**Kick-off: folding camera drone**

Our toy range needs a small quadcopter with a camera that a teenager or first-time flyer can carry in a bag and fly outdoors in dry weather and light wind. We plan 200,000 a year. We tool and assemble our own small electric products, so special shapes are open to us, but the line works with hand screwdrivers, simple presses and ultrasonic welders.

**Size and mass**
- Stowed with everything fitted: within 155 x 150 x 80 mm.
- Ready to fly: 150 g at most. It must also carry clip-on propeller guards of 10 g in all.

**Flight**
- 9 minutes a charge, from a 3.7 V supply, at 15 W average.
- It flies with our 2.4 GHz remote, which has the emergency stop key.
- Power to a blocked rotor is cut within 0.1 s.

**Folding**
- No tools. Rotors stay put in flight and in the bag, yet move to or from the stowed position with no more than 1.5 N at the rotor.

**Seeing**
- The front camera tilts by remote from level to straight down within 2 s, also while the drone stands on the floor.
- A second camera looks down, to hold position.
- Obstacles are sensed on all four sides. The owner can take this sensor off by hand, with 20 N at most, and fly without it.

**Power and care**
- The battery comes out without tools, goes in one way only, and charges outside the drone from a 5 V micro-USB lead within 4 hours.
- The owner changes a propeller with a small screwdriver.
- No plug that fits a wrong socket may damage anything.

Processes and suppliers are open.

**Design reasoning**

## What hovering on 15 W demands

At the 150 g limit each rotor lifts 0.37 N. The least power for that is T^1.5 / √(2ρA), so rotor area decides the drive.

| Drive | Ideal hover power, four rotors at 150 g | Result |
|---|---|---|
| 55 mm propellers straight on small coreless motors | 4 x 2.96 = 11.8 W | needs 79% efficiency from battery to air; out |
| 115 mm propellers on brushless motors | 5.7 W | six switches a motor, 24 in all, on a narrow board; out |
| 115 mm propellers, geared coreless motors | 5.7 W | needs 38%; one switch a motor; chosen |

Even 38% is high for small motors. I therefore set a mass budget of 113 g, where ideal power is 3.7 W and 25% is enough.

## Folding 115 mm rotors without a second storey

The open rotors stand 138 mm across and 129 mm fore and aft, which leaves 14 mm between blade tips.

Arms hinged close to the hull, at x ±25 and y ±48 mm, would be √(44² + 16.5²) = 47 mm long. Folded along the sides, front and rear rotors would land about 2 mm apart fore and aft. Their 23.8 mm gear drums would collide unless the arms lay on two levels.

Instead, fixed stubs carry the hinges out to x ±40.5, y ±48 mm, and the arms are 33 mm long. The front ones fold 116.5° and the rear ones 124°. The folded axes are 30.4 mm apart, so the drums clear by 6.6 mm on one level. One arm shape serves all corners, apart from its detent notches.

The propellers do not fold and lie interleaved when stowed, so the front arms must open first, and their blades swing aside before the rear arms open.

## Holding an arm with one screwed plate

Full thrust, about 0.45 N, acts 33 mm from the hinge: 15 mN·m. A spigot in the stub's roof and a journal on a plate below are 6.1 mm apart, so each carries about 2.4 N. ABS on ABS is enough for a hand-moved joint. One plate screw goes into a post through the pivot, and the leads pass up beside that post.

The plate also carries a sprung tongue with a bump. I estimate its holding torque at 35 mN·m, still to be tested. That is 1.1 N at the rotor and seven times the rotor's 4.7 mN·m reaction. The open notch is 1.5 mm wide and the stowed one 2 mm, so the tongue is bent less in storage, where ABS creeps. The edges of the stub's window are the stops.

## From 44,000 rpm to the propeller

A 7 x 20 mm motor gives 44,000 rpm at 1.7 A. An 11-tooth pinion drives a 66-tooth wheel, module 0.3, so 7,300 rpm at the rotor needs 43,800 rpm.

| At one rotor | Needs | Has |
|---|---|---|
| Hover at 120 g | 3.1 mN·m | 3.5 lasting |
| Full throttle | 4.7 mN·m | 5.0 peak |

The 1.46 mm steel shaft runs in two bronze bushes, 20.4 mm between centres. An acetal hub pressed on its top drives the propeller by two flats. One screw holds the propeller and a pegged cap covers it, so the press fit stays untouched when a propeller is changed.

## A camera that tilts above the floor

The servo sits inside the camera pod and turns against a fork in the fixed cradle, so no linkage is needed. Pod and servo weigh about 4 g. With their centre 8 mm off the axis they would need 0.3 mN·m, against 5 rated.

The pod's lower front edge swings at √(8.3² + 8.2²) = 11.7 mm about an axis 17.1 mm up. It clears the floor by 5.4 mm at mid-travel.

## Sensing four sides with one receiver

Four infrared emitters pulse in turn, so one receiver can tell the sides apart. A plated cone in the dome turns level echoes down to it. The turret slips over a spigot on the roof. A shroud finds the socket before the pins do, and a hook snaps under the roof.

## Battery, boards and leads

- **Cell:** 0.8 Ah at 3.7 V. Nine minutes at 15 W takes 2.25 of its 2.96 Wh. A 1.0 Ah cell would weigh 3.8 g more, and a hover with guards would then need 3.6 mN·m a rotor, over the 3.5 that lasts.
- **Pack:** it slides in from the tail under the deck. An off-centre rail admits it one way up, and side ribs centre it to 0.15 mm before the contacts meet.
- **Flight board:** it lies above the deck and has the radio, sensors and motor switches. Each pair of motors returns through a shunt, which shows a blocked rotor.
- **Leads:** motor pairs are AWG 28 on 2.5 A plugs. The nose lights take bare cell voltage, which would burn out a leg lamp, so their socket is of a series that no other plug fits.

## Pieces

At 200,000 drones a year, and up to 800,000 of some pieces, moulding suits nearly everything. It asks for thin even walls, draft, and openings that the tool can shut off.

| Pieces | Material | Process and what it asks |
|---|---|---|
| Shells, belly cover, button, arms, hinge plates, leg covers, camera case and its supports, turret housing and receiver screen, battery case | ABS | injection moulded; walls mostly 1.0 to 1.2 mm; slides for side openings, such as those of the arm and the turret hood |
| Nose lens, dome, leg lenses | PC | moulded; polished tools for lens and dome |
| Eyes, hub caps, turret mirror | ABS | moulded, then plated |
| Propellers | PP | moulded on a twisted parting |
| Pinion; wheel and hub | PA6; acetal | moulded; unlike plastics, as they run dry |
| Rotor shaft | stainless steel 304 | cold headed, necked and knurled |
| Barometer and cell pads | foam | die-cut |
| Four boards | FR4 | populated and soldered |

Motors, bushes, servo, cameras, WiFi module, cell, connectors and 46 tapping screws are bought.

## Building and mending it

1. Press bushes and motor into each arm, slide in the rotor shaft with its gear, press the hub on the shaft, lay the leads, and screw on the leg cover.
2. Push the arms up into the stubs and screw on the hinge plates.
3. Fit camera, WiFi module, flight board and nose lens. Plug in the leads and close the upper shell.
4. Fit the button and belly cover, then turret, propellers and caps, and the battery.
5. Run each motor alone.

Screws give access to the gears, the plugs and the boards outside the battery pack. The hinge plate overlaps the leg cover's end, so it comes off first. The battery pack is welded and the camera case glued. The gear wheel overlaps the motor, so a motor comes out only after the hub is pulled off the rotor shaft.

## Check against the brief

I estimate the pieces as sized at 125 g, above the 113 g budget, so I check both.

| Target | Verdict |
|---|---|
| 155 x 150 x 80 mm stowed | missed once a blade swings out: with the blades laid in their stowed headings it measures about 139 x 136 x 72 mm, but nothing locks them there. A clip, taken off by hand before flight, must hold the stowed blades; its fit within the size limit is to be worked out |
| 150 g | met: 113 g budget, 125 g estimated |
| 15 W average | missed at 125 g: an estimated 4 A x 3.7 V = 14.8 W at 120 g grows with mass^1.5 to 15.7 W, or 17.7 W with guards; 13.5 W at 113 g. Shells and arms must shed 5 g between them, to reach 120 g; the split is to be worked out, and costs stiffness. As 14.8 W is barely inside 15 W, the hover power must then be measured. Guards would still raise it to 16.7 W: must 15 W hold with them too? That is for the buyer to say |
| 9 minutes | the 0.8 Ah cell holds 2.96 Wh: 15.7 W takes 2.4 Wh, and 17.7 W with guards 2.65 Wh, which leaves only a tenth; to be tested |
| Guards, 10 g | each drum has a slot for them; at 125 g, hovering with them takes 3.47 of the 3.5 mN·m that the motors can give lastingly, so there is no margin; flight to be tested |
| Rotors stay put, yet fold with 1.5 N | 1.1 N estimated; this and the hold in flight and in the bag to be tested |
| Tilt 90° in 2 s | 1.5 s at 60°/s; to be tested |
| Camera tilts on the floor | met: 5.4 mm clear |
| Downward camera | fitted in the belly; holding position to be tested |
| Four-sided sensing | one emitter a side; range to be tested |
| Sensor off within 20 N, flight without it | 17 N estimated for the hook alone, which leaves 3 N for the plug's eight pins. Their pull must be worked out, and the hook's barb eased if the sum passes 20 N; both to be tested |
| Battery out by hand, one way in | one way in: met, as the rail stands 1.4 mm high and the pack has only 0.25 mm of play in height; the fingertip latch needs no tool, its force is to be tested |
| Charge in 4 h | through the pack's own 5 V micro-USB socket, outside the drone: 0.8 Ah / 0.3 A = 2.7 h plus taper; to be tested |
| Blocked rotor off in 0.1 s | set to 50 ms; to be tested |
| Propeller change | one screw, under a cap that a small screwdriver prises off at a notch; the 30 N estimated for that is to be tested |
| Plugs do no damage | no leg lamp's plug enters the nose socket. But its 2-pin plug, 3.3 mm wide, enters the WiFi socket's 5.75 mm mouth and meets the middle two pins, so the WiFi socket must get another key or series before release; the other pairings are to be tested. Two motor plugs can be swapped without harm, which the motor test shows |
| Our remote | 2.4 GHz radio fitted; to be tested, as is the stop key's cut of all four motors |

**Weak spots**
- Full thrust is about 1.8 N, or 183 g. That is 1.6 times the budget mass but only 1.5 times the estimated mass, and 1.4 times with guards. That this is enough in light wind isn't shown: the thrust that wind takes must be worked out before release, and more weight shed if too little is left.
- With guards at the estimated mass, hover needs 4.7 x 135 / 183 = 3.47 mN·m a rotor, barely under the 3.5 that lasts. With the drone at 120 g it is 4.7 x 130 / 183 = 3.3 mN·m, still so near the limit that the motors' heat must be measured in a hover with guards.
- The gears are dry and unsealed, so grit will wear them. Their life in dust must be found. If it is too short, the guard slot, which opens into their drum, must be walled off inside, so that it still takes the guards, and the tower's vents screened.
- The cell's middle lies 27 mm behind the rotor centre. Camera and turret weigh against it; the balance must be measured.

I have yet to put the lighter shells and arms, the blade clip and the WiFi socket's new key or series into the model that follows. None of these can wait until after release.

design.py (build123d, millimetres) builds the pieces and their assembly, and ends with product, the parts list, where each made piece names the folder of its shop programs. Its other words: bodies: what moves as one, the first standing still; joins: how the copies of a body hold; joints: a tree, each at 0 in the pose drawn; stops: copies that meet at the end of a range; couples: gears, screws, belts and cables; followers: pushed along until they touch; cables: drawn only; order: each copy with the way it comes from, and how far; show: about six seconds of the product at work; limbs: a latch, tab or flap that bends as part of its piece; yearly: how many are made in a year; spec: the ratings, loads, sizes and flows of such a product; drives: what moves each axis; tools: tool points with their payload; balances: it walks, flies, swims or balances; tolerances: datums, sizes and fits that matter, by piece. Part 1 of 3:

FILE: design.py
"""Nose toward -y, its left toward +x."""
import math
from functools import cache

from build123d import *


WALL, THIN, CASE, DRAFT, LEAST_DRAFT = 1.0, 1.0, 1.2, 1.0, 0.6  # walls of hull, arms, and camera and turret
SHUT_OFF = 3  # lean of a window's edge, where steel shuts on steel
PLAY, GLUE, TIGHT = 0.1, 0.06, 0.02  # a side: slip fit, glued seat, and press fit before knurls and crush ribs bite
PILOT_R, CLEAR_R, HEAD_R, BOSS_R = 0.55, 0.8, 1.55, 1.7  # for 1.4 mm tapping screws
BOARD_T = 0.8

# Hull
SEAM_Z, DECK_Z, BELLY_Z, TAIL_Y = 35, 30.8, 16.3, 57
DECK_TOP = DECK_Z + WALL
# Half outline at the seam, tail to nose: x, y, lean of the flank above the seam, lean of the chin below it
HULL_PLAN = [(16.3, TAIL_Y, 0.6, 0.2), (16.9, 42, 0.6, 0.4), (17.4, 22, 0.7, 0.8), (18.4, 2, 0.9, 1.6), (21.3, -18, 1.5, 2.8), (24.8, -35, 1, 2.6),
             (25.5, -46, 1.3, 2.2), (24.2, -55.5, 3.5, 1.6), (19.4, -62, 6, 2.6), (12, -65, 4, 2.8), (0, -66.3, 2, 2.8)]
FLANK = [(SEAM_Z, 0), (40, 0.25), (48, 1.1)]  # height, share of the lean
# Roof sections: y, crown z, edge of the hood (x, z), foot of its bevel (x, z), z of the shoulder at SHOULDER_X and at EAVE_X
SHOULDER_X, EAVE_X = 22, 30
ROOF = [(-70, 38.2, 12.6, 37.6, 13.6, 38.3, 38.6, 37.6), (-60, 41.2, 10.6, 40.6, 11.6, 41.8, 42.8, 41.8), (-50, 43.6, 10.9, 43.1, 12, 43.3, 44.7, 43.6),
        (-38, 45.5, 12.4, 45.1, 13.8, 43.8, 44.8, 42.8), (-24, 46.3, 15, 45.7, 16.6, 43, 41.6, 38.4), (-8, 46.3, 16.2, 45.3, 17.8, 41.3, 39.4, 36.8),
        (8, 45.5, 15.3, 44.4, 16.7, 40.3, 38.4, 36.6), (24, 44.1, 14.3, 43.1, 15.8, 39.6, 38, 36.6), (42, 42, 13.1, 41.1, 14.7, 38.5, 37.3, 36.6), (60, 39.7, 11.9, 39, 13.6, 37, 36.6, 36.6)]
EYE = [(12.6, -59.8), (21.6, -51.8), (22.8, -43.5), (22.4, -36), (16.8, -38), (13.2, -48.8)]
EYE_FACET = [(14.2, -55.8), (17.6, -52.4), (19.8, -43), (20.2, -39.2), (17.8, -40.2), (14.9, -48.5)]
EYE_DEPTH, EYE_PROUD = 1.8, 0.2
LIGHT_END_Y, LIGHT_TOP, LAMP_X, LAMP_TOP = -55.5, 37.9, 12, (23.5, 40.4)
LIGHT_PEGS, PEG_R, LIGHT_FOOT = [(-16, -57.6), (16, -57.6)], 0.8, 1.1
SHELL_SCREWS = [(s * x, y) for x, y in ((12.8, -31), (12.8, 8), (8, 49)) for s in (1, -1)]
SHELL_HEAD_Z, SHELL_BOSS_Z = 32.3, 33.4
TUNNEL_X, TUNNEL_IN, BULKHEAD_Y = 15.8, 14.5, -39.5
BELLY_SCREWS = [(s * x, y) for x, y in ((7.5, -36.9), (13.1, -16.3), (16.1, 52.5)) for s in (1, -1)]
BUTTON_AT, BUTTON_R, STEM_R, BUTTON_PLAY = (7.5, -14), 2.5, 1.1, 0.3
SWITCH_H, SWITCH_KNOB, SWITCH_TRAVEL = 1.5, 1, 0.2  # PTS810
BUTTON_TRAVEL = BUTTON_PLAY + SWITCH_TRAVEL
FLOW_AT, LENS_R = (0, -27), 2.5
LEAD_HOLE = (-4.6, 4.6, -38.2, -34.6)  # through the deck, for the servo and WiFi leads with their plugs

# Stubs and arm folds. A stub's own x runs outward from the hinge, its y toward the side to which the arm folds.
HINGE_X, HINGE_Y, STUB_SWEEP = 40.5, 48, 30
FRONT_FOLD, REAR_FOLD = 116.5, 124
STUB_Z, STUB_TOP, STUB_CEILING, STUB_WALL = 26.5, 38, 36.6, 1.1
STUB_PLAN = [(6, 3.7), (1.2, 7.7), (-40, 10.2)]
PLATE_Z, PLATE_TOP, TAB_TIP, TAB_W = 26.3, 27.7, 9.6, 5.4
PLATE_SCREWS = [(-19.5, -4.8), (-19.5, 4.8), (0, 0)]  # the last goes through the pivot
PIVOT_POST_R, PIVOT_POST_Z, PIVOT_HEAD_Z, JOURNAL_TOP = 1.5, 28.8, 27.6, 29.3
RING_R, RING_BORE, SPIGOT_R, PIVOT_HOLE_R, LEAD_NOTCH = 5, 3.9, 3.7, 2.7, 4.6  # hole and notch pass a 2-pin plug
TONGUE_ROOT, TONGUE_W, TONGUE_T, TONGUE_THIN, SLIT = -17.5, 5.6, 2.25, -8.2, 1  # it tapers from its root to the plate's thickness
BUMP_BASE, BUMP_TIP, BUMP_H = 1.3, 0.3, 0.85  # the detent, with flanks of 40 degrees: 4 N at the crest, 0.035 N m at the hinge, 1 N at the rotor
NOTCH_W, STOW_NOTCH_W = 1.5, 2  # narrower than the bump, which so stays pressed in: firmly in flight, lightly in storage, where the tongue would creep

# Arm: x runs from the hinge to the rotor
ARM, BEAM_Z, BEAM_TOP = 33, 27.8, 34
BEAM_PLAN = [(0, 4.6), (7, 4.6), (13, 5.3), (19, 6.2), (25, 6.2)]
DRUM_R, DRUM_Z, DRUM_TOP, DRUM_BEVEL = 11.9, 19.8, 38, 1.8
TOWER_X, TOWER_R, TOWER_TOP = 20.2, 4.8, 46.4
VENTS, VENT_Z = [(19.8, 1.7), (23.4, 1.1), (26.6, 1.1), (29.8, 1.1)], 41.4  # x, width
GUARD_SLOT = (8, 29, 31.6)  # half width, from z, to z
COVER_SCREWS = [(13.9, 2.5), (13.9, -2.5)]
FOOT_X, LEG_SLOPE, LEG_LED_X, LEG_LED_Z = 24.6, 57, 28.9, 14.6

# Rotor drive, 6 : 1
MODULE, PINION_TEETH, WHEEL_TEETH, TOOTH_SHIFT, BACKLASH = 0.3, 11, 66, 0.3, 0.05
MOTOR_X = ARM - MODULE * (PINION_TEETH + WHEEL_TEETH) / 2 - 0.06
MOTOR_R, MOTOR_L, MOTOR_Z, MOTOR_SHAFT_R = 3.5, 20, 24, 0.5
WHEEL_Z, WHEEL_FACE, WHEEL_HUB_Z = 21.4, 1.8, 21.4
BUSH_R, BUSH_BORE, BUSH_L = 1.5, 0.75, 2
SHAFT_R, SHAFT_TOP, SHAFT_HEAD = 0.73, 50.8, (1.1, 0.5)
KNURL_R, KNURL_Z, KNURL_CONE = 0.65, 48.2, 0.2  # the shaft's end is necked inside the hub, so that the crests of its knurl pass the wheel and the bushes
HUB_R, HUB_Z, HUB_FLAT, HUB_FLAT_Z, HUB_SEAT = 1.9, 46.7, 1.45, 52.4, 55.2  # the hub on the shaft's end drives the propeller by two flats
HUB_NOSE_R, HUB_NOSE_H = 1.25, 0.6  # only this touches the bush, and the gate's vestige beside it stays clear

# Propeller. Blade sections: radius, leading edge (y, z), trailing edge (y, z), camber, thickness
POST_Z, POST_R, HUB_TOP, CAP_R, CAP_EAR = 46.9, 2.8, 56.2, 4, 6.4
CAP_PEGS, CAP_PEG_R, CAP_PEG_L, CAP_TIGHT, PRY_NOTCH = [(4.3, 0), (-4.3, 0)], 0.7, 1.5, 0.045, (3, 0.6)  # the cap is prised off with about 30 N; notch: width, depth
BLADE = [(0, 3.7, 54.9, -3.7, 54.9, 0, 1.6), (3.5, 4.3, 55.2, -4.3, 54.1, 0.2, 1.5), (7, 5.3, 55.6, -5.9, 52.6, 0.6, 1.3), (11, 6.6, 55.8, -8.2, 50.5, 1.1, 1.2),
         (15, 7.3, 55.7, -10.4, 48.9, 1.4, 1.1), (19, 7.4, 55.7, -11, 48.6, 1.5, 1.1), (24, 7.2, 55.6, -10.4, 49.1, 1.4, 1), (31, 6.7, 55.5, -9, 50.4, 1.2, 0.95),
         (40, 6, 55.3, -7.1, 52, 0.9, 0.9), (49, 5.2, 55.2, -5.7, 53.1, 0.6, 0.85), (59, 4.3, 55.1, -4, 53.9, 0.3, 0.8)]
BLADE_TIP, BLADE_EDGE, TIP_R = 57.5, 0.65, 3.4

# Camera
TILT_Y, TILT_Z, TILT_RANGE = -52.5, 17.1, 90
POD_X, POD_H, POD_FRONT, POD_BACK, POD_BACK_H, POD_CORNER, POD_ROUND = 11.3, 8.2, -60.8, -41.1, 4.3, 5.5, 2.7
FACE_Y, FACE_T, CAMERA_AT, DUMMY_AT, GLASS_R = -60.3, 1.5, (-3, 15.1), (-3, 22), 1.9
TRUNNION_R, TRUNNION_END = 3, 13
CHEEK_R, CHEEK_X, CHEEK_END, CAP_T = 7.6, 11.7, 18, 1.4
CHEEK_SCREW = (14.4, TILT_Z + 4.8)
CRADLE_SCREW_X, CRADLE_BAR, CRADLE_Z, POD_LEADS_X = 20.9, 3, DECK_Z - 1.1, -12.4
SERVO_X, SERVO_Y, SERVO_H, OUTPUT_R, OUTPUT_FLAT, FORK_X = (-3.2, 9.8), (-3.2, 10), 3.1, 1.6, 1, (13.4, 16)

# Turret: its pieces stand on their own vertical axis
TURRET_Y, SEAT_Z, COLLAR_R, COLLAR_HALF, COLLAR_TOP, COLLAR_BORE, NECK_R = -21.2, 45, 11.6, 4.4, 51, 10, 8.7
COLLAR_GRIPS = (46.4, 47.8, 49.2)
COLLAR_GATE_AT, GATE_WELL = (0, 5.9), 0.5  # a well keeps the gate's stub under the tray
HEAD_Z, HEAD_X, HEAD_Y, HEAD_LEDGE, HEAD_TOP, HOOD_X = 54.5, 11.2, 11.8, 63.2, 68.2, 9.3
PANEL_X, PANEL_Z, EAR_X, EAR_Y, EAR_Z, EAR_TOP = 8.5, 56.7, 12.3, 6, 58.5, 66.3
PORT_Z, PORT_R, PORT_BOSS_R, PORT_PROUD, DOME_R, DOME_TOP = 61.7, 1.4, 2.5, 0.6, 2.5, 71.6
TURRET_BOARD_Z, TURRET_BOARD, TURRET_SCREWS, TURRET_PLUG_AT = 57, (8.9, 10.2), [(4.5, 3.9), (-4.5, 3.9)], (0, -5.2)
EMITTER_TIP, EMITTER_LEGS, LEAD_PITCH, PIN_PITCH = 10.4, 2.8, 2.54, 1.27
HEADER, PIN_ENTRY, TURRET_SOCKET_H = (4 * PIN_PITCH, 3.4), 2.4, 4.4  # the insulator of a 2 x 4 header at 1.27 mm
SHROUD_Z, SHROUD_BORE, SHROUD_HOLE, TURRET_SPIGOT_TOP = 37.4, (5.65, 3.55), (8.4, 6.3), 49.1  # the shroud finds the socket before the pins do
HOOK_X, HOOK_Y, HOOK_BARB, HOOK_HOLD, HOOK_LEAD = 2.8, (0.4, 1.9), 0.6, 55, 25  # snaps on with 5 N and pulls off with 17 N
RECEIVER, RECEIVER_Z, RECEIVER_LENS, SCREEN_R = (4.6, 3.8, 2.4), 63.1, (1.2, 2.4), 3.95
DOME_BORE, MIRROR_Z = DOME_R - 1.05, (HEAD_TOP - 0.1, HEAD_TOP + 1.2)  # the mirror's tip and rim

# Battery pack
PACK_X, PACK_FRONT, PACK_Z, PACK_LID_Z, GRIP_X, GRIP_Y = 14, -10, BELLY_Z + 0.1, 29.65, 16.4, (TAIL_Y + 0.05, 61)
LIP_T, LIP_Z, FLANGE_T = 1.4, 14.4, 2  # the grip: an end plate for the fingernails, under a flange that stops the pack
KEY_X, KEY_W, KEY_H, KEY_PLAY = -9, 1, 1.4, 0.35  # a rail on the belly cover runs in a groove of the pack, so that it enters one way up only
GUIDE_PLAY, GUIDES = 0.15, [(PACK_FRONT - 2, PACK_FRONT + 7), (44, 50)]  # ribs in the tunnel centre the pack before its contacts meet; from y, to y
CELL, CELL_Y, CELL_Z, CELL_PAD, CELL_WALL_TOP = (25, 40, 8), 7.1, 19.8, (24, 5, 1), 25.6
LATCH_ROOT, LATCH_CATCH, LATCH_TIP, LATCH_W, LATCH_T = 40, 53, 58.5, 10, 1.4  # 5 N at the fingertip free it
LATCH_BARB, LATCH_LIFT, LATCH_WINDOW, LATCH_STOP_Z = 0.9, 5.1, (12, 8.3), 19.15
THERMISTOR, THERMISTOR_AT, THERMISTOR_PADS = (3.6, 6, 0.5), (9, CELL_Y + 6), [(10.1, -0.9), (11.4, -0.9)]
CHARGE_Z, CHARGE_BOARD, CHARGE_PEGS, CELL_PADS = 21.5, (12.6, -8.8, 4.8), [(-10.6, 2.8), (10.6, 2.8)], [(1.2, 2.6), (-3.2, 2.6)]
CHARGE_LED_AT, SIGHT_HOLE_R = (3.4, -1.1), 1  # the LED under the charge board shines through the tray's floor until the cell is full
CONTACT_X, CONTACT_W, CONTACT_D, CONTACT_PITCH, CONTACT_BLADE, USB_X = -5, 9, 4.6, 4.4, 3.8, 6.6
CONTACT_Y, TAIL_R, CONTACT_EAR, CONTACT_GUIDE_Z = PACK_FRONT - 0.2 - CONTACT_D / 2, 0.8, (1.1, 1.4), 23.3  # ear: reach, thickness
CONTACT_TAILS = [(CONTACT_X + s * CONTACT_PITCH / 2, CONTACT_Y) for s in (1, -1)]

# Boards
FLIGHT_Z, FLIGHT_BOARD = 35, (10.8, -35, 27)
FLIGHT_SCREWS, FLIGHT_RESTS = [(8.2, -8.4), (-8.4, -4.2), (8.2, 16.6), (-8.2, 16.6)], [(8.6, -28), (-8.6, -28)]
PLUG_PITCH, SOCKET_DEPTH, SOCKET_H = 1.25, 5.5, 3.5
# Sockets on the flight board: pins, middle of the mouth, and the way that it faces
SOCKETS = {"front left lamp": (2, (FLIGHT_BOARD[0], -18.5), 0), "front right lamp": (2, (-FLIGHT_BOARD[0], -18.5), 180),
           "servo": (3, (1.1, FLIGHT_BOARD[1]), -90), "wifi": (4, (-6.2, FLIGHT_BOARD[1]), -90)}
# The nose lead takes the bare cell's voltage, which would burn a leg LED, so its socket is of a series that no other plug fits
NOSE_SOCKET, NOSE_PLUG, NOSE_PLUG_IN, NOSE_PLUG_PITCH = (4.25, 4, 2.9), (5, 3, 1.9), 3, 1  # JST SH SM02B-SRSS-TB and SHR-02V-S: depth, width, height
NOSE_SOCKETS = {"nose": (2, (7.4, FLIGHT_BOARD[1] + 0.8), -90)}
MOTOR_SOCKET, MOTOR_PLUG_PITCH = (4.5, 4.2, 1.55), 1.2  # Pico-EZmate 78171-0002: depth, width, height
MOTOR_SOCKETS = {"front left": (2, (10.2, -23.9), 0), "front right": (2, (-10.2, -23.9), 180), "rear left": (2, (7, 26.4), 90), "rear right": (2, (-7, 26.4), 90)}
BAROMETER_AT, AERIAL_AT, FOAM_PAD = (-7.2, 0.8), (0, 25.4), (5, 4, 0.8)  # the pad: side, thickness, corner
NOSE_BOARD, NOSE_BOARD_Y, NOSE_PADS = (13.5, 6), -57, [(-1.2, 2.6), (1.2, 2.6)]
WIFI_BOARD, WIFI_Z, WIFI_PEGS, WIFI_PEG_R = (10, -34, -19), 28.2, [(6.6, -32.4), (-6.6, -26.5)], 0.6

SUB, KEEP, UPRIGHT = Mode.SUBTRACT, Mode.INTERSECT, (Align.CENTER, Align.CENTER, Align.MIN)


# Sketches and features

def outline(points, r=0):
    """A closed polygon, its corners rounded by r."""
    with BuildSketch() as s:
        turning = sum(a[0] * b[1] - a[1] * b[0] for a, b in zip(points, [*points[1:], points[0]]))
        Polygon(*(points if turning > 0 else points[::-1]), align=None)
        if r:
            fillet(s.vertices(), r)
    return s.face()


def both_sides(half):
    """Points of an outline that is symmetric about x."""
    return [*half, *((x, -y) for x, y in half[::-1])]


def rect(x0, x1, y0, y1, r=0):
    return outline([(x0, y0), (x1, y0), (x1, y1), (x0, y1)], r)


def square_at(at, w, h, r=0):
    return rect(at[0] - w / 2, at[0] + w / 2, at[1] - h / 2, at[1] + h / 2, r)


def disc(r, at=(0, 0)):
    with BuildSketch() as s:
        with Locations(at):
            Circle(r)
    return s.face()


def oval(a, b, r):
    with BuildSketch() as s:
        with Locations(((a[0] + b[0]) / 2, (a[1] + b[1]) / 2)):
            SlotCenterToCenter(math.dist(a, b), 2 * r, rotation=math.degrees(math.atan2(b[1] - a[1], b[0] - a[0])))
    return s.face()


def inset(points, by):
    """A polygon's corners, with each side moved inward."""
    sense = math.copysign(1, sum(a[0] * b[1] - a[1] * b[0] for a, b in zip(points, [*points[1:], points[0]])))
    moved = []
    for a, b, c in zip([points[-1], *points], points, [*points[1:], points[0]]):
        m, n = (Vector(p[1] - q[1], q[0] - p[0]).normalized() * sense for p, q in ((a, b), (b, c)))
        shift = (m + n) * (by / (1 + m.dot(n)))
        moved.append((b[0] + shift.X, b[1] + shift.Y))
    return moved


def lean(height, slope=DRAFT):
    return abs(height) * math.tan(math.radians(slope))


def prism(sketch, a, b, slope=0, along="z"):
    """The sketch at level a, extruded to level b and narrowing by the slope in degrees. Along y the sketch holds x and z, along x it holds y and z."""
    plane, way = {"z": (Plane.XY, 1), "y": (Plane.XZ, -1), "x": (Plane.YZ, 1)}[along]
    with BuildPart() as p:
        extrude(sketch, abs(b - a), dir=(0, 0, 1))
        if slope:
            draft(p.faces().filter_by(Plane.XY, reverse=True), Plane.XY, slope)
    solid = p.solid() if (b - a) * way > 0 else p.solid().mirror(Plane.XY)
    return solid.moved(plane.offset(a * way).location)


def pad(sketch, a, b, slope=0, along="z"):
    add(prism(sketch, a, b, slope, along))


def pocket(sketch, a, b, slope=0, along="z"):
    add(prism(sketch, a, b, slope, along), mode=SUB)


def pads(sketches, a, b, slope=0, along="z"):
    add([prism(s, a, b, slope, along) for s in sketches])


def pockets(sketches, a, b, slope=0, along="z"):
    add([prism(s, a, b, slope, along) for s in sketches], mode=SUB)


def pegs(r, places, a, b, along="z"):
    """Round pegs from level a to b, with a lead-in at the tip."""
    shoulder = b - math.copysign(0.4, b - a)
    pads(discs(r, places), a, shoulder, along=along)
    pads(discs(r, places), shoulder, b, 30, along)


def pilot(at, a, b):
    """The tapered hole for a tapping screw that enters at level a."""
    return prism(disc(PILOT_R + lean(b - a, LEAST_DRAFT) / 2, at), a, b, LEAST_DRAFT)


def discs(r, places):
    return [disc(r, at) for at in places]


def turned(profile, at=(0, 0)):
    """A profile of (r, z) points, revolved about the vertical through at."""
    with BuildPart() as p:
        revolve(Plane.XZ * outline(profile), Axis.Z)
    return p.solid().moved(Pos(*at))


def mirrored(shape, about=Plane.YZ):
    with BuildPart() as p:
        add(shape.mirror(about))
    return p.part


def four(shape):
    """A feature of the front left corner at all four corners."""
    return [shape, shape.mirror(Plane.YZ), shape.mirror(Plane.XZ), shape.mirror(Plane.YZ).mirror(Plane.XZ)]


# Hull

def hull_outline(z, inward=0.0, flank=0.0, chin=0.0):
    """The hull's plan at height z, moved inward, and further by shares of the flank's and the chin's lean."""
    ring = [*HULL_PLAN, *((-x, *rest) for x, *rest in HULL_PLAN[-2::-1])]
    points = []
    for k, (x, y, above, below) in enumerate(ring):
        a, b = ring[max(k - 1, 0)], ring[min(k + 1, len(ring) - 1)]
        by = inward + flank * above + chin * below
        normal = Vector(b[1] - a[1], a[0] - b[0]).normalized()
        points.append(Vector(x + normal.X * by, y - by if y == TAIL_Y else y + normal.Y * by, z))
    steps = [0, *(math.dist(a[:2], b[:2]) for a, b in zip(ring, ring[1:]))]
    side = Edge.make_spline(points, parameters=[sum(steps[:k + 1]) for k in range(len(steps))])
    return Wire([side, Edge.make_line(points[-1], points[0])])


def hull_prism(inward, z0, z1):
    """The hull's plan between two heights, widening upward by the draft."""
    return Solid.make_loft([hull_outline(z, inward - math.copysign(lean(z - SEAM_Z), z - SEAM_Z)) for z in (z0, z1)], ruled=True)


@cache
def flank_body(inward):
    """The upper shell's sides. A room inside them runs on past the seam."""
    return Solid.make_loft([hull_outline(z - (inward > 0 and z == SEAM_Z) * 0.3, inward, flank=share) for z, share in FLANK])


@cache
def roof_body(down):
    """All that lies under the roof, lowered by down: crowned hood, bevel and shoulders."""
    wires = []
    for y, crown, hood_x, hood_z, foot_x, foot_z, shoulder, eave in ROOF:
        side = down * math.tan(math.atan2(hood_z - foot_z, foot_x - hood_x) / 2)  # keeps the bevel's wall even
        half = [(hood_x - side, hood_z), (foot_x - side, foot_z), (SHOULDER_X, shoulder), (EAVE_X, eave), (EAVE_X, 30)]
        left, right = ([Vector(s * x, y, z - down) for x, z in half] for s in (1, -1))
        curve = lambda *p: Edge.make_spline(list(p), parameters=[0, 0.5, 1])
        wires.append(Wire([curve(right[0], Vector(0, y, crown - down), left[0]), Edge.make_line(*left[:2]), curve(*left[1:4]), Edge.make_line(*left[3:]),
                           Edge.make_line(left[4], right[4]), Edge.make_line(right[4], right[3]), curve(*right[3:0:-1]), Edge.make_line(right[1], right[0])]))
    return Solid.make_loft(wires)


def eye_prism(grown):
    return prism(outline(inset(EYE, -grown), 0.8 + grown), SEAM_Z + 2, 50)


@cache
def eye_floor(down):
    """The smooth sheet that carries an eye, lowered by down, with all that lies under it."""
    wires = []
    for y, _, _, _, foot_x, foot_z, shoulder, eave in ROOF[:5]:
        a, b, c = Vector(foot_x, y, foot_z - down), Vector(SHOULDER_X, y, shoulder - down), Vector(EAVE_X, y, eave - down)
        start = Vector(8, y, a.Z + (a.Z - b.Z) * (foot_x - 8) / (SHOULDER_X - foot_x))
        wires.append(Wire([Edge.make_spline([start, b, c], parameters=[0, 0.64, 1]), *Wire.make_polygon([c, (EAVE_X, y, 30), (8, y, 30), start], close=False).edges()]))
    return Solid.make_loft(wires)


@cache
def canopy_body(inward):
    """The upper shell as a solid, or the room under it."""
    with BuildPart() as p:
        add(flank_body(inward))
        add(roof_body(inward), mode=KEEP)
        eye = eye_prism(inward * 0.9).cut(eye_floor(EYE_DEPTH + inward))
        add([eye, eye.mirror(Plane.YZ)], mode=SUB)
        pocket(collar_plan(COLLAR_R + PLAY + inward, TURRET_Y), SEAT_Z - inward, 50)
    return p.solid()


def light_window(gap=0.0):
    """Where the nose lens takes the place of the upper shell."""
    half = [(LAMP_X, LIGHT_TOP - gap), (LAMP_TOP[0], LAMP_TOP[1] - gap), (30, LAMP_TOP[1] - gap), (30, SEAM_Z - 2)]
    return prism(outline([*half, *((-x, z) for x, z in half[::-1])]), LIGHT_END_Y - gap, -72, along="y").cut(prism(rect(-40, 40, LIGHT_END_Y - gap, 0), SEAM_Z - 2, SEAM_Z + 8, -SHUT_OFF))


def make_upper_shell():
    with BuildPart() as p:
        add(canopy_body(0))
        add(canopy_body(WALL), mode=SUB)
        add(light_window(), mode=SUB)
        add([prism(disc(BOSS_R + lean(14), at), SHELL_BOSS_Z + 14, SHELL_BOSS_Z, DRAFT) & roof_body(WALL / 3) & prism(disc(4, at), 30, SEAT_Z - WALL / 3) for at in SHELL_SCREWS])
        add([pilot(at, SHELL_BOSS_Z, SHELL_HEAD_Z + 5.8) for at in SHELL_SCREWS], mode=SUB)
        pad(collar_plan(COLLAR_BORE - PLAY, TURRET_Y), SEAT_Z - 0.2, TURRET_SPIGOT_TOP - 0.4, DRAFT)  # the turret's spigot
        pad(collar_plan(COLLAR_BORE - PLAY - lean(TURRET_SPIGOT_TOP - 0.2 - SEAT_Z), TURRET_Y), TURRET_SPIGOT_TOP - 0.4, TURRET_SPIGOT_TOP, 30)
        pocket(collar_plan(COLLAR_BORE - PLAY - 1.1, TURRET_Y), SEAT_Z, TURRET_SPIGOT_TOP, -DRAFT)
        pockets([square_at((TURRET_PLUG_AT[0], TURRET_Y + TURRET_PLUG_AT[1]), *SHROUD_HOLE, 1.4),
                 rect(-HOOK_X - 0.3, HOOK_X + 0.3, TURRET_Y + HOOK_Y[0] - HOOK_BARB - 0.2, TURRET_Y + HOOK_Y[1] + PLAY)], SEAT_Z - 2, SEAT_Z + 1)  # for its shroud and its hook
        add([prism(square_at(BAROMETER_AT, *size), SEAT_Z + 1, FLIGHT_Z + BOARD_T + FOAM_PAD[1], LEAST_DRAFT) & roof_body(WALL / 3)
             for size in ((FOAM_PAD[0], 1.1), (1.1, FOAM_PAD[0]))])  # presses the foam dry on the barometer
    return p.part


def make_nose_lens():
    with BuildPart() as p:
        add(flank_body(-0.1))
        add([flank_body(-0.5) & prism(rect(s * LAMP_X, s * 32, -72, -50), 30, 45) for s in (1, -1)])  # the two lamps stand proud
        add(light_window(PLAY), mode=KEEP)
        add(Solid.make_loft([hull_outline(z, inward, flank=0.3) for z, inward in ((SEAM_Z - 1, 1.3), (42, 1.1))]), mode=SUB)
        pads([oval((x, y), (x * 1.06, y - 2.4), BOSS_R + 0.1) for x, y in LIGHT_PEGS], SEAM_Z, SEAM_Z + LIGHT_FOOT)
        pockets(discs(PEG_R, LIGHT_PEGS), SEAM_Z, SEAM_Z + LIGHT_FOOT)
    return p.part


def make_eye_left():
    """A plated scoop with a rim and a raised facet."""
    with BuildPart() as p:
        add(eye_prism(-0.05) & eye_floor(-EYE_PROUD))
        add(eye_floor(EYE_DEPTH), mode=SUB)
        add(prism(outline(inset(EYE, THIN), 0.4), 37, 50).cut(eye_floor(EYE_DEPTH - THIN)), mode=SUB)
        add((prism(outline(inset(EYE_FACET, 0.5), 0.3), 37, 50) & eye_floor(0.25)).cut(eye_floor(EYE_DEPTH - 0.5)))
    return p.part


def make_eye_right():
    return mirrored(make_eye_left())


STUB_PLACE = Pos(HINGE_X, -HINGE_Y) * Rot(0, 0, -STUB_SWEEP)  # the front left one


def stub_plan(inward=0.0):
    return outline(inset(both_sides(STUB_PLAN), inward), max(1.2 - inward, 0.4))


def at_stub(shape, end):
    """From a stub's coordinates to the left front (-1) or left rear (1) corner."""
    return shape.moved(STUB_PLACE) if end < 0 else shape.moved(STUB_PLACE).mirror(Plane.XZ)


@cache
def stub_room(inward, end):
    """Inside a left stub; it is open below."""
    with BuildPart() as p:
        add(at_stub(prism(stub_plan(inward), STUB_Z - 1, STUB_CEILING + (STUB_WALL - inward) * 0.8, LEAST_DRAFT), end))
        pocket(rect(-10, TUNNEL_X + 0.1 - STUB_WALL + inward, -80, 80), 40, 20, LEAST_DRAFT)
        add(hull_prism(-0.15 - inward, SEAM_Z - 1, 40), mode=SUB)
    return p.solid()


def window_corners(fold):
    """What the arm sweeps between its two stops, in the stub's coordinates. The stops meet it high up, close under the roof."""
    turn = lambda x, y, a: tuple(Vector(x, y).rotate(Axis.Z, a))[:2]
    meet = BEAM_TOP - 0.5
    edge = [(x, y - lean(meet - BEAM_Z) + lean(meet - STUB_Z, SHUT_OFF) + 0.01) for x, y in BEAM_PLAN[:4]]
    return [*((x, -y) for x, y in edge), *(turn(22, 0, fold * k / 3) for k in range(4)), *(turn(x, y, fold) for x, y in edge[::-1])]


def arm_window(fold):
    return prism(outline(window_corners(fold)), STUB_Z, BEAM_TOP + 0.2, SHUT_OFF)


def lead_way():
    """Through the stub's inner wall, in the stub's coordinates."""
    return prism(rect(-31, -12, PLAY - LEAD_NOTCH / 2, LEAD_NOTCH / 2 - PLAY), DECK_TOP + 1, STUB_CEILING - 0.3)


def left_stub(fold, end):
    """A hinge housing: an upturned cup with a sunk panel on top."""
    with BuildPart() as cup:
        pad(stub_plan(), SEAM_Z, STUB_Z, LEAST_DRAFT)
        pad(stub_plan(), SEAM_Z, STUB_TOP - 0.4)
        pad(stub_plan(), STUB_TOP - 0.4, STUB_TOP, 45)
        pocket(stub_plan(2.3), STUB_TOP - 0.3, STUB_TOP + 1)
    with BuildPart() as inside:
        pad(disc(RING_R), STUB_CEILING + 0.1, BEAM_TOP + PLAY)  # socket for the arm's spigot, with a gap for the leads
        pocket(disc(SPIGOT_R + PLAY), BEAM_TOP, STUB_CEILING)
        pocket(Rot(0, 0, 150) * rect(0, RING_R + 1, -1.4, 1.4), BEAM_TOP, STUB_CEILING)
        pad(disc(PIVOT_POST_R + lean(8, LEAST_DRAFT)), STUB_CEILING + 0.1, PIVOT_POST_Z, LEAST_DRAFT)  # through the arm's ring, down to the plate
        add(pilot((0, 0), PIVOT_POST_Z, PIVOT_HEAD_Z + 5.7), mode=SUB)
    with BuildPart() as bosses:
        pads([oval((x, y), (x, y + math.copysign(1.8, y)), BOSS_R + lean(9, LEAST_DRAFT)) for x, y in PLATE_SCREWS[:2]], STUB_CEILING + 0.1, PLATE_TOP, LEAST_DRAFT)
    with BuildPart() as buttress:  # behind the stop of the open arm
        pad(outline([(-2, -7.3), (1, -7.1), (5.4, -3.4), (5.4, 0), (-2, 0)]), STUB_CEILING + 0.1, PLATE_TOP, LEAST_DRAFT)
        pocket(disc(RING_R + 0.25), PLATE_TOP, BEAM_TOP + 0.2, DRAFT)
        pocket(disc(RING_R - 0.4), BEAM_TOP, STUB_TOP)
    with BuildPart() as p:
        add(at_stub(cup.part, end))
        pocket(rect(-10, TUNNEL_X - WALL + 0.15, -80, 80), 20, 40, LEAST_DRAFT)
        add(stub_room(STUB_WALL, end), mode=SUB)
        add(at_stub(bosses.part, end))
        add(hull_prism(-0.15, SEAM_Z, 40), mode=SUB)
        add(at_stub(buttress.part, end))
        add([at_stub(arm_window(fold), end), at_stub(lead_way(), end)], mode=SUB)
        add(at_stub(inside.part, end))
    return p.solid()


def tray_body(inward):
    """The lower shell between deck and seam, with its bevelled chin, or the room in it."""
    rise = inward / WALL
    return Solid.make_loft([hull_outline(DECK_Z + inward, inward, chin=1 - 0.25 * rise), hull_outline(33.6 + 0.4 * rise, inward + 0.03), hull_outline(SEAM_Z + rise * 0.5, inward)], ruled=True)


@cache
def lead_notches():
    """From each stub through the hull's wall."""
    notch = prism(rect(-32, -12, -LEAD_NOTCH / 2, LEAD_NOTCH / 2), DECK_TOP + 0.1, STUB_TOP + 1).moved(STUB_PLACE)
    return [n & hull_prism(-0.25, 30, 40) for n in four(notch)]


def tunnel_plan(half, inward=0.0, tail=TAIL_Y - 0.3):
    front, corner = BULKHEAD_Y + inward, 3 - 0.6 * inward
    return outline([(half, tail), (half, front + corner), (half - corner, front), (corner - half, front), (-half, front + corner), (-half, tail)])


def contact_plan(play=0.0):
    """The contact block from above, with an ear on each side."""
    half, front, (ear, thick) = CONTACT_W / 2, CONTACT_Y - CONTACT_D / 2, CONTACT_EAR
    side = [(half + ear, front), (half + ear, front + thick), (half, front + thick), (half, front + CONTACT_D)]
    return outline(inset([*((CONTACT_X + x, y) for x, y in side), *((CONTACT_X - x, y) for x, y in side[::-1])], -play))


def contact_slot():
    return prism(contact_plan(0.03), CONTACT_GUIDE_Z, DECK_TOP, -LEAST_DRAFT)


def make_lower_shell():
    front, rear = left_stub(FRONT_FOLD, -1), left_stub(REAR_FOLD, 1)
    with BuildPart() as tunnel:
        pad(tunnel_plan(TUNNEL_X), DECK_Z + 0.3, BELLY_Z, LEAST_DRAFT)
        pocket(tunnel_plan(TUNNEL_IN + lean(14.5, LEAST_DRAFT), WALL + 0.05, 70), BELLY_Z, DECK_Z + 1, LEAST_DRAFT)
    with BuildPart() as p:
        add(tray_body(0))
        add([tunnel.solid(), front, front.mirror(Plane.YZ), rear, rear.mirror(Plane.YZ)])
        pads(discs(BOSS_R + lean(14.6, LEAST_DRAFT), BELLY_SCREWS[:4]), DECK_Z + 0.1, BELLY_Z, LEAST_DRAFT)
        pads([square_at(at, 2 * BOSS_R + 0.2, 7, 1.2) for at in BELLY_SCREWS[4:]], SEAM_Z, BELLY_Z, LEAST_DRAFT)
        add(tray_body(WALL), mode=SUB)
        add(lead_notches(), mode=SUB)
        add([pilot(at, BELLY_Z, BELLY_Z + 5) for at in BELLY_SCREWS], mode=SUB)
        add([hole for at in PLATE_SCREWS[:2] for hole in four(pilot(at, PLATE_TOP, PLATE_Z + 5.7).moved(STUB_PLACE))], mode=SUB)
        # sunk seats for the screws of the upper shell
        pads(discs(BOSS_R + 0.15 + THIN, SHELL_SCREWS), DECK_TOP - 0.1, SHELL_BOSS_Z + 0.8)
        pockets(discs(BOSS_R + 0.15, SHELL_SCREWS), SHELL_BOSS_Z, SEAM_Z)
        pockets(discs(HEAD_R, SHELL_SCREWS), DECK_Z, SHELL_HEAD_Z)
        pockets(discs(CLEAR_R + PLAY, SHELL_SCREWS), DECK_Z, SEAM_Z)
        # bosses for flight board, camera cradle and nose lens
        cradle = [(s * CRADLE_SCREW_X, TILT_Y) for s in (1, -1)]
        pads(discs(BOSS_R, FLIGHT_SCREWS), DECK_TOP - 0.1, FLIGHT_Z, DRAFT)
        pads(discs(0.8, FLIGHT_RESTS), DECK_TOP - 0.1, FLIGHT_Z, DRAFT)  # they bear the board while the turret is plugged in
        pads(discs(BOSS_R, cradle + LIGHT_PEGS), DECK_TOP - 0.1, SEAM_Z, DRAFT)
        pockets(discs(PILOT_R, FLIGHT_SCREWS + cradle), DECK_Z - 0.1, FLIGHT_Z)
        pegs(PEG_R - PLAY, LIGHT_PEGS, SEAM_Z, SEAM_Z + LIGHT_FOOT + 0.5)
        # forks for the nose board
        pads([square_at((s * (NOSE_BOARD[0] - 2), NOSE_BOARD_Y + BOARD_T / 2), 1.2, 3.4) for s in (1, -1)], DECK_TOP - 0.1, DECK_TOP + 2.6)
        pocket(rect(-NOSE_BOARD[0], NOSE_BOARD[0], NOSE_BOARD_Y - TIGHT, NOSE_BOARD_Y + BOARD_T + TIGHT), DECK_TOP, SEAM_Z)
        # under the deck: a guide that holds the contact block by its ears, down to its blades; ribs that centre the pack; rails and pegs for the WiFi module
        half, front = CONTACT_W / 2 + CONTACT_EAR[0] + 1.2, CONTACT_Y - CONTACT_D / 2 - 1.2
        pad(rect(CONTACT_X - half, CONTACT_X + half, front, front + CONTACT_EAR[1] + 2.4), DECK_Z + 0.1, CONTACT_GUIDE_Z, LEAST_DRAFT)
        pad(rect(BELLY_SCREWS[3][0], CONTACT_X, front, front + 1.2), DECK_Z + 0.1, CONTACT_GUIDE_Z, LEAST_DRAFT)  # ties it to a screw's boss
        add(contact_slot(), mode=SUB)
        face = PACK_X + GUIDE_PLAY
        pads([outline([(s * (TUNNEL_IN + 0.3), a), (s * face, a), (s * face, b), (s * (TUNNEL_IN + 0.3), b + 6)]) for a, b in GUIDES for s in (1, -1)], DECK_Z + 0.1, DECK_Z - 2.9)
        pockets([rect(x - 0.7, x + 0.7, y, PACK_FRONT + CONTACT_BLADE + PLAY) for x, y in CONTACT_TAILS], DECK_Z - 0.1, DECK_TOP)
        pads([rect(s * 5.9, s * 7.3, WIFI_BOARD[1], WIFI_BOARD[2]) for s in (1, -1)], DECK_Z + 0.1, WIFI_Z + BOARD_T)
        pegs(WIFI_PEG_R, WIFI_PEGS, WIFI_Z + BOARD_T, WIFI_Z - 0.4)
        pocket(rect(*LEAD_HOLE, 1), DECK_Z - 0.1, DECK_TOP)
        pocket(disc(STEM_R + 0.2, BUTTON_AT), DECK_Z - 0.1, DECK_TOP)
        pocket(rect(POD_LEADS_X - 0.9, POD_LEADS_X + 0.9, BULKHEAD_Y - 1, BULKHEAD_Y + 3), BELLY_Z, BELLY_Z + 3)  # the camera's leads come in here
        pockets([square_at((0, y), w, 8, 2) for y, w in ((-26.5, 9), (-0.5, 11), (9.5, 17), (19.5, 11), (29.5, 22), (39.5, 22))], DECK_Z - 0.1, DECK_TOP)  # they let the heat of cell and WiFi module out
    return p.part


def make_hinge_plate_a():
    """Closes a stub, carries the arm's ring on a journal that is screwed to the stub's post, and holds it with the bump on its tongue."""
    half, tip, thick = TONGUE_W / 2, 0.1 - RING_BORE, PLATE_Z + TONGUE_T
    with BuildSketch() as slit:
        add(rect(TONGUE_ROOT, tip + SLIT, -half - SLIT, half + SLIT, 0.45))
        add(rect(TONGUE_ROOT - 1, tip, -half, half), mode=SUB)
    with BuildSketch() as sill:  # reaches the stub's outline under the window
        add(stub_plan(0.1))
        add(outline(inset(window_corners(FRONT_FOLD), 0.25)), mode=KEEP)
    with BuildPart() as journal:
        pad(disc(RING_BORE - PLAY), PLATE_TOP, JOURNAL_TOP)
        chamfer(journal.edges().sort_by(Axis.Z)[-1], 0.3)
        pocket(rect(-RING_R, tip + SLIT, -RING_R, RING_R), PLATE_TOP, JOURNAL_TOP)
    with BuildPart() as p:
        pads([stub_plan(STUB_WALL + 0.2), sill.face()], PLATE_Z, PLATE_TOP)
        add(prism(rect(-10, TUNNEL_X + 0.25, -80, 0), 20, 40).moved(STUB_PLACE.inverse()), mode=SUB)
        pad(outline(both_sides([(TAB_TIP, 1.1), (6.6, TAB_W / 2), (2, TAB_W / 2)]), 0.3), PLATE_Z, PLATE_TOP)
        pocket(slit.face(), PLATE_Z, PLATE_TOP)
        pad(outline([(TONGUE_ROOT - 5.5, PLATE_TOP), (TONGUE_ROOT - 3, thick), (TONGUE_ROOT, thick), (TONGUE_THIN, PLATE_TOP)]), -half, half, along="y")
        pad(outline([(-BUMP_BASE, PLATE_TOP), (BUMP_BASE, PLATE_TOP), (BUMP_TIP, PLATE_TOP + BUMP_H), (-BUMP_TIP, PLATE_TOP + BUMP_H)]), -RING_R, -RING_BORE, along="x")
        add(journal.part)
        pocket(disc(HEAD_R + 0.25), PLATE_Z, PIVOT_HEAD_Z)
        pocket(disc(PIVOT_POST_R + PLAY / 2), PIVOT_POST_Z, JOURNAL_TOP, -20)  # finds the post's end
        pockets(discs(CLEAR_R, PLATE_SCREWS), PLATE_Z, JOURNAL_TOP)
    return p.part


def make_hinge_plate_b():
    return mirrored(make_hinge_plate_a(), Plane.XZ)


def make_belly_cover():
    low, half = BELLY_Z - WALL, TUNNEL_X - lean(14.8, LEAST_DRAFT)
    with BuildPart() as p:
        pad(tunnel_plan(half, 0.15, TAIL_Y - 0.45), BELLY_Z, low, 15)
        pads([square_at(at, 2 * BOSS_R + 0.4, 6.6, 1.2) for at in BELLY_SCREWS[4:]], BELLY_Z, low)
        pads([square_at((x, 19), THIN, 50, 0.4) for x in (-10, -5, 0, 5, 10)], low, low - 0.8)  # ribs, with the vents between them
        pockets([oval((x, y), (x, y + 13), 0.8) for x in (-7.5, -2.5, 2.5, 7.5) for y in (-3, 13, 29)], low, BELLY_Z)
        pockets([oval((s * 7, y), (s * 11.5, y), 0.7) for s in (1, -1) for y in (-30, -26.5, -23, -19.5)], low, BELLY_Z)
        pocket(square_at((0, LATCH_CATCH + 0.3 - LATCH_WINDOW[1] / 2), *LATCH_WINDOW, 1.5), low, BELLY_Z)  # a fingertip lifts the pack's latch here
        pad(rect(KEY_X - KEY_W / 2, KEY_X + KEY_W / 2, PACK_FRONT - 6, TAIL_Y - 0.8, 0.4), BELLY_Z, BELLY_Z + KEY_H)
        pad(square_at(FLOW_AT, 9, 9, 1), BELLY_Z, BELLY_Z + 2.4)
        pocket(square_at(FLOW_AT, 6.7, 6.7), BELLY_Z + 0.3, BELLY_Z + 3)
        pocket(disc(LENS_R + GLUE, FLOW_AT), low, BELLY_Z + 3)
        pocket(disc(BUTTON_R + 0.2, BUTTON_AT), low, BELLY_Z)
        pockets(discs(CLEAR_R, BELLY_SCREWS), low, BELLY_Z)
    return p.part


def make_power_button():
    low, top = BELLY_Z - WALL - 0.7, FLIGHT_Z - SWITCH_H - SWITCH_KNOB - BUTTON_PLAY
    with BuildPart() as p:
        add(turned([(0, low), (BUTTON_R - 0.3, low), (BUTTON_R, low + 0.3), (BUTTON_R, BELLY_Z), (BUTTON_R + 0.9, BELLY_Z), (BUTTON_R + 0.9, BELLY_Z + THIN),
                    (STEM_R + 0.2, BELLY_Z + THIN), (STEM_R, top - 0.3), (STEM_R - 0.3, top), (0, top)]))
    return p.part


# Arm and rotor drive

ROTOR_AT, MOTOR_AT = (ARM, 0), (MOTOR_X, 0)


def beam_plan(inward=0.0, start=0.0, end=None):
    """The arm's flaring beam from above, between two places along it."""
    with BuildSketch() as s:
        add(outline(both_sides([(x, y - inward) for x, y in BEAM_PLAN])))
        add(rect(start, end or ARM, -10, 10), mode=KEEP)
    return s.face()


def drum_body(inward):
    r, top, bevel = DRUM_R - inward, DRUM_TOP - inward, DRUM_BEVEL - 0.55 * inward
    edge = r - lean(top - bevel - DRUM_Z, 0.8)
    return turned([(0, DRUM_Z), (r, DRUM_Z), (edge, top - bevel), (edge - bevel, top), (0, top)], ROTOR_AT)


def tower_plan(inward=0.0):
    return oval((TOWER_X, 0), ROTOR_AT, TOWER_R - inward)


def tower_room():
    return prism(tower_plan(THIN), BEAM_TOP - 2, TOWER_TOP - THIN, LEAST_DRAFT)


def vent_slots():
    return [prism(rect(x - w / 2, x + w / 2, s * 3, s * 6), TOWER_TOP, VENT_Z, LEAST_DRAFT) & prism(rect(0, 2 * ARM, s * 3.15, s * 8), TOWER_TOP, VENT_Z, SHUT_OFF)
            for x, w in VENTS for s in (1, -1)]


def guard_slot(end=ARM + 14):
    return prism(rect(-GUARD_SLOT[0], GUARD_SLOT[0], *GUARD_SLOT[1:]), ARM + 6.5, end, along="x")


def detent_notches(fold):
    """Under the ring: one for the open arm, and one for each hand of folding."""
    notches = ((180, RING_R + 0.4, NOTCH_W), (180 - fold, 6.3, STOW_NOTCH_W), (fold - 180, 6.3, STOW_NOTCH_W))
    return [prism(Rot(0, 0, a) * rect(0, reach, -width / 2, width / 2), BEAM_Z, BEAM_Z + BUMP_H + 0.1) for a, reach, width in notches]

@cache
def arm_body():
    roof, motor_top, rebate = BEAM_TOP - THIN, MOTOR_Z + MOTOR_L, BEAM_Z + THIN
    with BuildPart() as p:
        pad(disc(RING_R), BEAM_Z, BEAM_TOP, DRAFT)
        pad(beam_plan(), BEAM_Z, BEAM_TOP - 0.5, DRAFT)
        pad(beam_plan(lean(BEAM_TOP - 0.5 - BEAM_Z), 0.1), BEAM_TOP - 0.5, BEAM_TOP, 45)
        add(drum_body(0))
        pad(tower_plan(), roof, TOWER_TOP - 0.6, LEAST_DRAFT)
        pad(tower_plan(lean(TOWER_TOP - 0.6 - roof, LEAST_DRAFT)), TOWER_TOP - 0.6, TOWER_TOP, 40)
        pad(disc(TOWER_R + 0.7, (TOWER_X, 0)), BEAM_TOP, BEAM_TOP + 1.6, 27)  # blends the tower into the beam
        add(turned([(0, BEAM_TOP), (SPIGOT_R, BEAM_TOP), (SPIGOT_R, BEAM_TOP + 1), (SPIGOT_R - 0.3, BEAM_TOP + 1.3), (0, BEAM_TOP + 1.3)]))
        # hollow from below
        add(drum_body(THIN), mode=SUB)
        add(tower_room(), mode=SUB)
        add(prism(beam_plan(THIN, RING_R - 0.5, MOTOR_X - 2.6), BEAM_Z, roof, DRAFT).cut(prism(disc(RING_R), BEAM_Z, roof, DRAFT)), mode=SUB)
        pocket(beam_plan(THIN, RING_R + 2, TOWER_X), BEAM_Z, rebate)
        pocket(rect(TOWER_X - 2, ARM - 8, -TOWER_R - PLAY, TOWER_R + PLAY), BEAM_Z, rebate, LEAST_DRAFT)
        pocket(rect(TOWER_X - 2, ARM - 8, -TOWER_R - 2 * PLAY, TOWER_R + 2 * PLAY), DRUM_Z, BEAM_Z, LEAST_DRAFT)
        # motor sleeve, shaft tube and the webs that tie them
        pad(oval((TOWER_X, 0), MOTOR_AT, TOWER_R - 0.17), TOWER_TOP - 0.8, rebate, LEAST_DRAFT)
        pad(disc(BUSH_R + 1.2, ROTOR_AT), TOWER_TOP - 0.8, MOTOR_Z, LEAST_DRAFT)
        pad(rect(MOTOR_X + 3, ARM, -0.65, 0.65), TOWER_TOP - 0.8, BEAM_TOP - 2, LEAST_DRAFT)
        pad(square_at(ROTOR_AT, 1.3, 2 * TOWER_R - 1.2), TOWER_TOP - 0.8, DRUM_TOP - THIN, LEAST_DRAFT)
        pads(discs(BOSS_R, COVER_SCREWS), roof + 0.1, rebate, DRAFT)
        grip, wide = MOTOR_R - 2 * TIGHT, MOTOR_R - 2 * TIGHT + lean(motor_top - rebate, LEAST_DRAFT)
        crush_ribs = [prism(Pos(*MOTOR_AT) * Rot(0, 0, a) * rect(0, 5, -0.25, 0.25), rebate + 0.4, motor_top - 4) for a in (0, 120, 240)]
        add(turned([(0, rebate), (wide + 0.15, rebate), (wide, rebate + 0.3), (grip, motor_top), (0, motor_top)], MOTOR_AT).cut(*crush_ribs), mode=SUB)
        add(turned([(0, rebate), (wide + 0.05, rebate), (grip, rebate + 0.8), (grip, motor_top - 3), (0, motor_top - 3)], MOTOR_AT), mode=SUB)
        pocket(disc(MOTOR_R - 0.7, MOTOR_AT), motor_top, TOWER_TOP - THIN)
        pocket(rect(TOWER_X - TOWER_R + THIN, MOTOR_X, -1.4, 1.4, 0.6), BEAM_Z, TOWER_TOP - THIN, LEAST_DRAFT)  # the motor's leads run down here
        pocket(rect(TOWER_X - TOWER_R - 0.3, MOTOR_X, -1.45, 1.45), BEAM_Z, roof, LEAST_DRAFT)
        seat, bore = BUSH_R - TIGHT, BUSH_R - 0.4
        add(turned([(0, MOTOR_Z), (seat + 0.2, MOTOR_Z), (seat, MOTOR_Z + 0.3), (seat, MOTOR_Z + BUSH_L), (bore + 0.1, MOTOR_Z + BUSH_L), (bore - 0.1, TOWER_TOP - BUSH_L),
                    (seat, TOWER_TOP - BUSH_L), (seat, TOWER_TOP - 0.3), (seat + 0.2, TOWER_TOP), (0, TOWER_TOP)], ROTOR_AT), mode=SUB)
        pockets(discs(PILOT_R, COVER_SCREWS), BEAM_Z, roof - 0.3)
        # the leads' way through the ring
        pocket(disc(RING_BORE), BEAM_Z, roof, LEAST_DRAFT)
        pocket(disc(PIVOT_HOLE_R), roof, BEAM_TOP + 2)
        pocket(disc(PIVOT_HOLE_R + 0.3), BEAM_TOP + 1.3, BEAM_TOP + 0.9, 40)
        pocket(rect(0, RING_R + 1, -1, 1), BEAM_Z, roof, LEAST_DRAFT)
        add(vent_slots(), mode=SUB)
        add(guard_slot(), mode=SUB)
    return p.part


def make_front_arm():
    with BuildPart() as p:
        add(arm_body())
        add(detent_notches(FRONT_FOLD), mode=SUB)
    return p.part


def make_rear_arm():
    with BuildPart() as p:
        add(arm_body())
        add(detent_notches(REAR_FOLD), mode=SUB)
    return p.part


def leg_body(inward):
    """The leg under the motor: a round front, and a back that slopes up to the drum."""
    run = inward / math.sin(math.radians(LEG_SLOPE))
    back = lambda z: FOOT_X - run + z / math.tan(math.radians(LEG_SLOPE))
    with BuildPart() as p:
        pad(oval((TOWER_X, 0), (ARM + 16, 0), TOWER_R - inward), BEAM_Z, inward, 1.2)
        fillet(p.faces().sort_by(Axis.Z)[0].edges(), 2 - inward)
        pocket(outline([(back(-1), -1), (back(DRUM_Z), DRUM_Z), (back(DRUM_Z), 40), (70, 40), (70, -1)]), -8, 8, along="y")
    return p.solid()


def make_leg_cover():
    floor, rim = DRUM_Z + THIN, DRUM_R - THIN - 0.05
    with BuildPart() as p:
        add(leg_body(0))
        pad(beam_plan(THIN + PLAY, RING_R + 2.1, TOWER_X - PLAY), BEAM_Z, BEAM_Z + THIN)
        pad(beam_plan(THIN + 0.2, RING_R + 0.3, RING_R + 3), BEAM_Z, BEAM_Z + THIN)
        pocket(disc(rim + 0.1, ROTOR_AT), floor, BEAM_TOP, -LEAST_DRAFT)
        pad(disc(rim, ROTOR_AT), DRUM_Z, floor)
        add(leg_body(THIN), mode=SUB)
        pocket(oval((TOWER_X, 0), (ARM, 0), TOWER_R - THIN), BEAM_Z, BEAM_TOP)
        add(prism(square_at((LEG_LED_X, 0), 4.6, 8.2), 3, LEG_LED_Z, LEAST_DRAFT) & leg_body(THIN / 2))  # seat of the lamp
        add(prism(rect(MOTOR_X - 1.9, MOTOR_X - 1.1, 2.5, TOWER_R), MOTOR_Z - 0.2, 0, -LEAST_DRAFT) & leg_body(THIN / 2))  # keeps the motor up in its sleeve
        pocket(disc(1.5 + GLUE, (LEG_LED_X, 0)), 3, LEG_LED_Z)
        pockets(discs(CLEAR_R, COVER_SCREWS), BEAM_Z, BEAM_TOP)
    return p.part


def make_leg_lens():
    with BuildPart() as p:
        pad(outline(both_sides([(-5.4, 4.15), (10, 4.55)]), 1), 0, 1.4, 1.5)
        pad(disc(1.1), 0, -0.6)
    return p.part


def make_leg_lamp():
    """3 mm LED with cropped leads, pointing down from its flange."""
    with BuildPart() as p:
        pad(disc(1.9), 0, 1)
        pad(disc(1.5), 0, -4.1)
        fillet(p.edges().sort_by(Axis.Z)[0], 1.4)
        pads([square_at((0, s * LEAD_PITCH / 2), 0.5, 0.5) for s in (1, -1)], 1, 2.6)
    return p.part


def gear_outline(teeth, shift):
    """Involute teeth of 20 degrees, one tooth on +x."""
    pressure, pitch = math.radians(20), MODULE * teeth / 2
    base, tip, root = pitch * math.cos(pressure), pitch + MODULE * (1 + shift), pitch - MODULE * (1.25 - shift)
    involute = lambda a: math.tan(a) - a
    half = lambda r: (MODULE * (math.pi / 2 + 2 * shift * math.tan(pressure)) - BACKLASH / 2) / (2 * pitch) + involute(pressure) - involute(math.acos(min(base / r, 1)))
    at = lambda r, a: Vector(r * math.cos(a), r * math.sin(a))
    start, edges = max(base, root), []
    for k in range(teeth):
        a, step = 2 * math.pi * k / teeth, 2 * math.pi / teeth
        for s in (-1, 1):
            edges.append(Edge.make_three_point_arc(*(at(r, a + s * half(r)) for r in (start, (start + tip) / 2, tip))))
            if start > root:
                edges.append(Edge.make_line(at(root, a + s * half(start)), at(start, a + s * half(start))))
        edges += [Edge.make_line(at(tip, a - half(tip)), at(tip, a + half(tip))), Edge.make_line(at(root, a + half(start)), at(root, a + step - half(start)))]
    face = Face(Wire(edges))
    return face if face.normal_at().Z > 0 else -face


def make_pinion():
    with BuildPart() as p:
        pad(gear_outline(PINION_TEETH, TOOTH_SHIFT), WHEEL_Z - 0.2, MOTOR_Z - 0.3)
        pocket(disc(MOTOR_SHAFT_R - TIGHT), WHEEL_Z - 1, MOTOR_Z)
    return p.part


def make_wheel():
    rim = MODULE * WHEEL_TEETH / 2 - 1.4
    with BuildPart() as p:
        pad(gear_outline(WHEEL_TEETH, -TOOTH_SHIFT), WHEEL_Z, WHEEL_Z + WHEEL_FACE)
        pocket(disc(rim), WHEEL_Z, WHEEL_Z + 0.4)
        pocket(disc(rim), WHEEL_Z + WHEEL_FACE - 0.4, WHEEL_Z + WHEEL_FACE)
        pad(disc(1.9), WHEEL_HUB_Z, MOTOR_Z - 0.6)
        pad(disc(1.9), MOTOR_Z - 0.6, MOTOR_Z - PLAY, 40)
        with PolarLocations(5.4, 6):
            Cylinder(2, 60, mode=SUB)
        add(turned([(0, WHEEL_HUB_Z), (SHAFT_R + 0.15, WHEEL_HUB_Z), (SHAFT_R - TIGHT, WHEEL_HUB_Z + 0.3), (SHAFT_R - TIGHT, MOTOR_Z), (0, MOTOR_Z)]), mode=SUB)
    return p.part


SHAFT_PROFILE = [(0, WHEEL_HUB_Z - SHAFT_HEAD[1]), (SHAFT_HEAD[0], WHEEL_HUB_Z - SHAFT_HEAD[1]), (SHAFT_HEAD[0], WHEEL_HUB_Z), (SHAFT_R, WHEEL_HUB_Z),
                 (SHAFT_R, KNURL_Z - KNURL_CONE), (KNURL_R, KNURL_Z), (KNURL_R, SHAFT_TOP - 0.3), (KNURL_R - 0.2, SHAFT_TOP), (0, SHAFT_TOP)]


def make_rotor_shaft():
    """Knurled under the wheel and under the hub: straight, 0.3 pitch, with crests 0.15 over the diameter that is drawn."""
    with BuildPart() as p:
        add(turned(SHAFT_PROFILE))
    return p.part


def hub_body(play=0.0):
    """The hub's outside, or with play the propeller's bore."""
    with BuildPart() as p:
        pad(disc(HUB_R + play), HUB_Z, HUB_SEAT, LEAST_DRAFT)
        pockets([rect(-3, 3, s * (HUB_FLAT + play), s * 3) for s in (1, -1)], HUB_FLAT_Z + 4 * play, HUB_SEAT)
    return p.solid()


def make_rotor_hub():
    """Pressed down to the floor of its bore while the shaft's head stands on an anvil; it stays on when a propeller is changed."""
    with BuildPart() as p:
        add(hub_body())
        chamfer(p.faces().sort_by(Axis.Z)[-1].edges(), 0.3)
        pocket(disc(HUB_R + 1), HUB_Z, HUB_Z + HUB_NOSE_H)
        pad(disc(HUB_NOSE_R), HUB_Z, HUB_Z + HUB_NOSE_H)
        add(turned([(0, HUB_Z), (SHAFT_R + 0.15, HUB_Z), (SHAFT_R - TIGHT, HUB_Z + 0.3), (SHAFT_R - TIGHT, KNURL_Z),
                    (KNURL_R - TIGHT, KNURL_Z + KNURL_CONE), (KNURL_R - TIGHT, SHAFT_TOP), (0, SHAFT_TOP)]), mode=SUB)
        pocket(disc(PILOT_R), HUB_SEAT, SHAFT_TOP + 0.85)
    return p.part


def make_bush():
    with BuildPart() as p:
        pad(disc(BUSH_R), 0, BUSH_L)
        chamfer(p.edges().filter_by(GeomType.CIRCLE), 0.15)
        pocket(disc(BUSH_BORE), 0, BUSH_L)
    return p.part


def make_motor():
    with BuildPart() as p:
        pad(disc(MOTOR_R), MOTOR_Z, MOTOR_Z + MOTOR_L)
        chamfer(p.edges().filter_by(GeomType.CIRCLE), 0.2)
        pocket(disc(MOTOR_SHAFT_R + 0.03), MOTOR_Z, MOTOR_Z + 16)
        pocket(disc(MOTOR_R - 0.5), MOTOR_Z + 2.8, MOTOR_Z + MOTOR_L - 2.8)
    return p.part
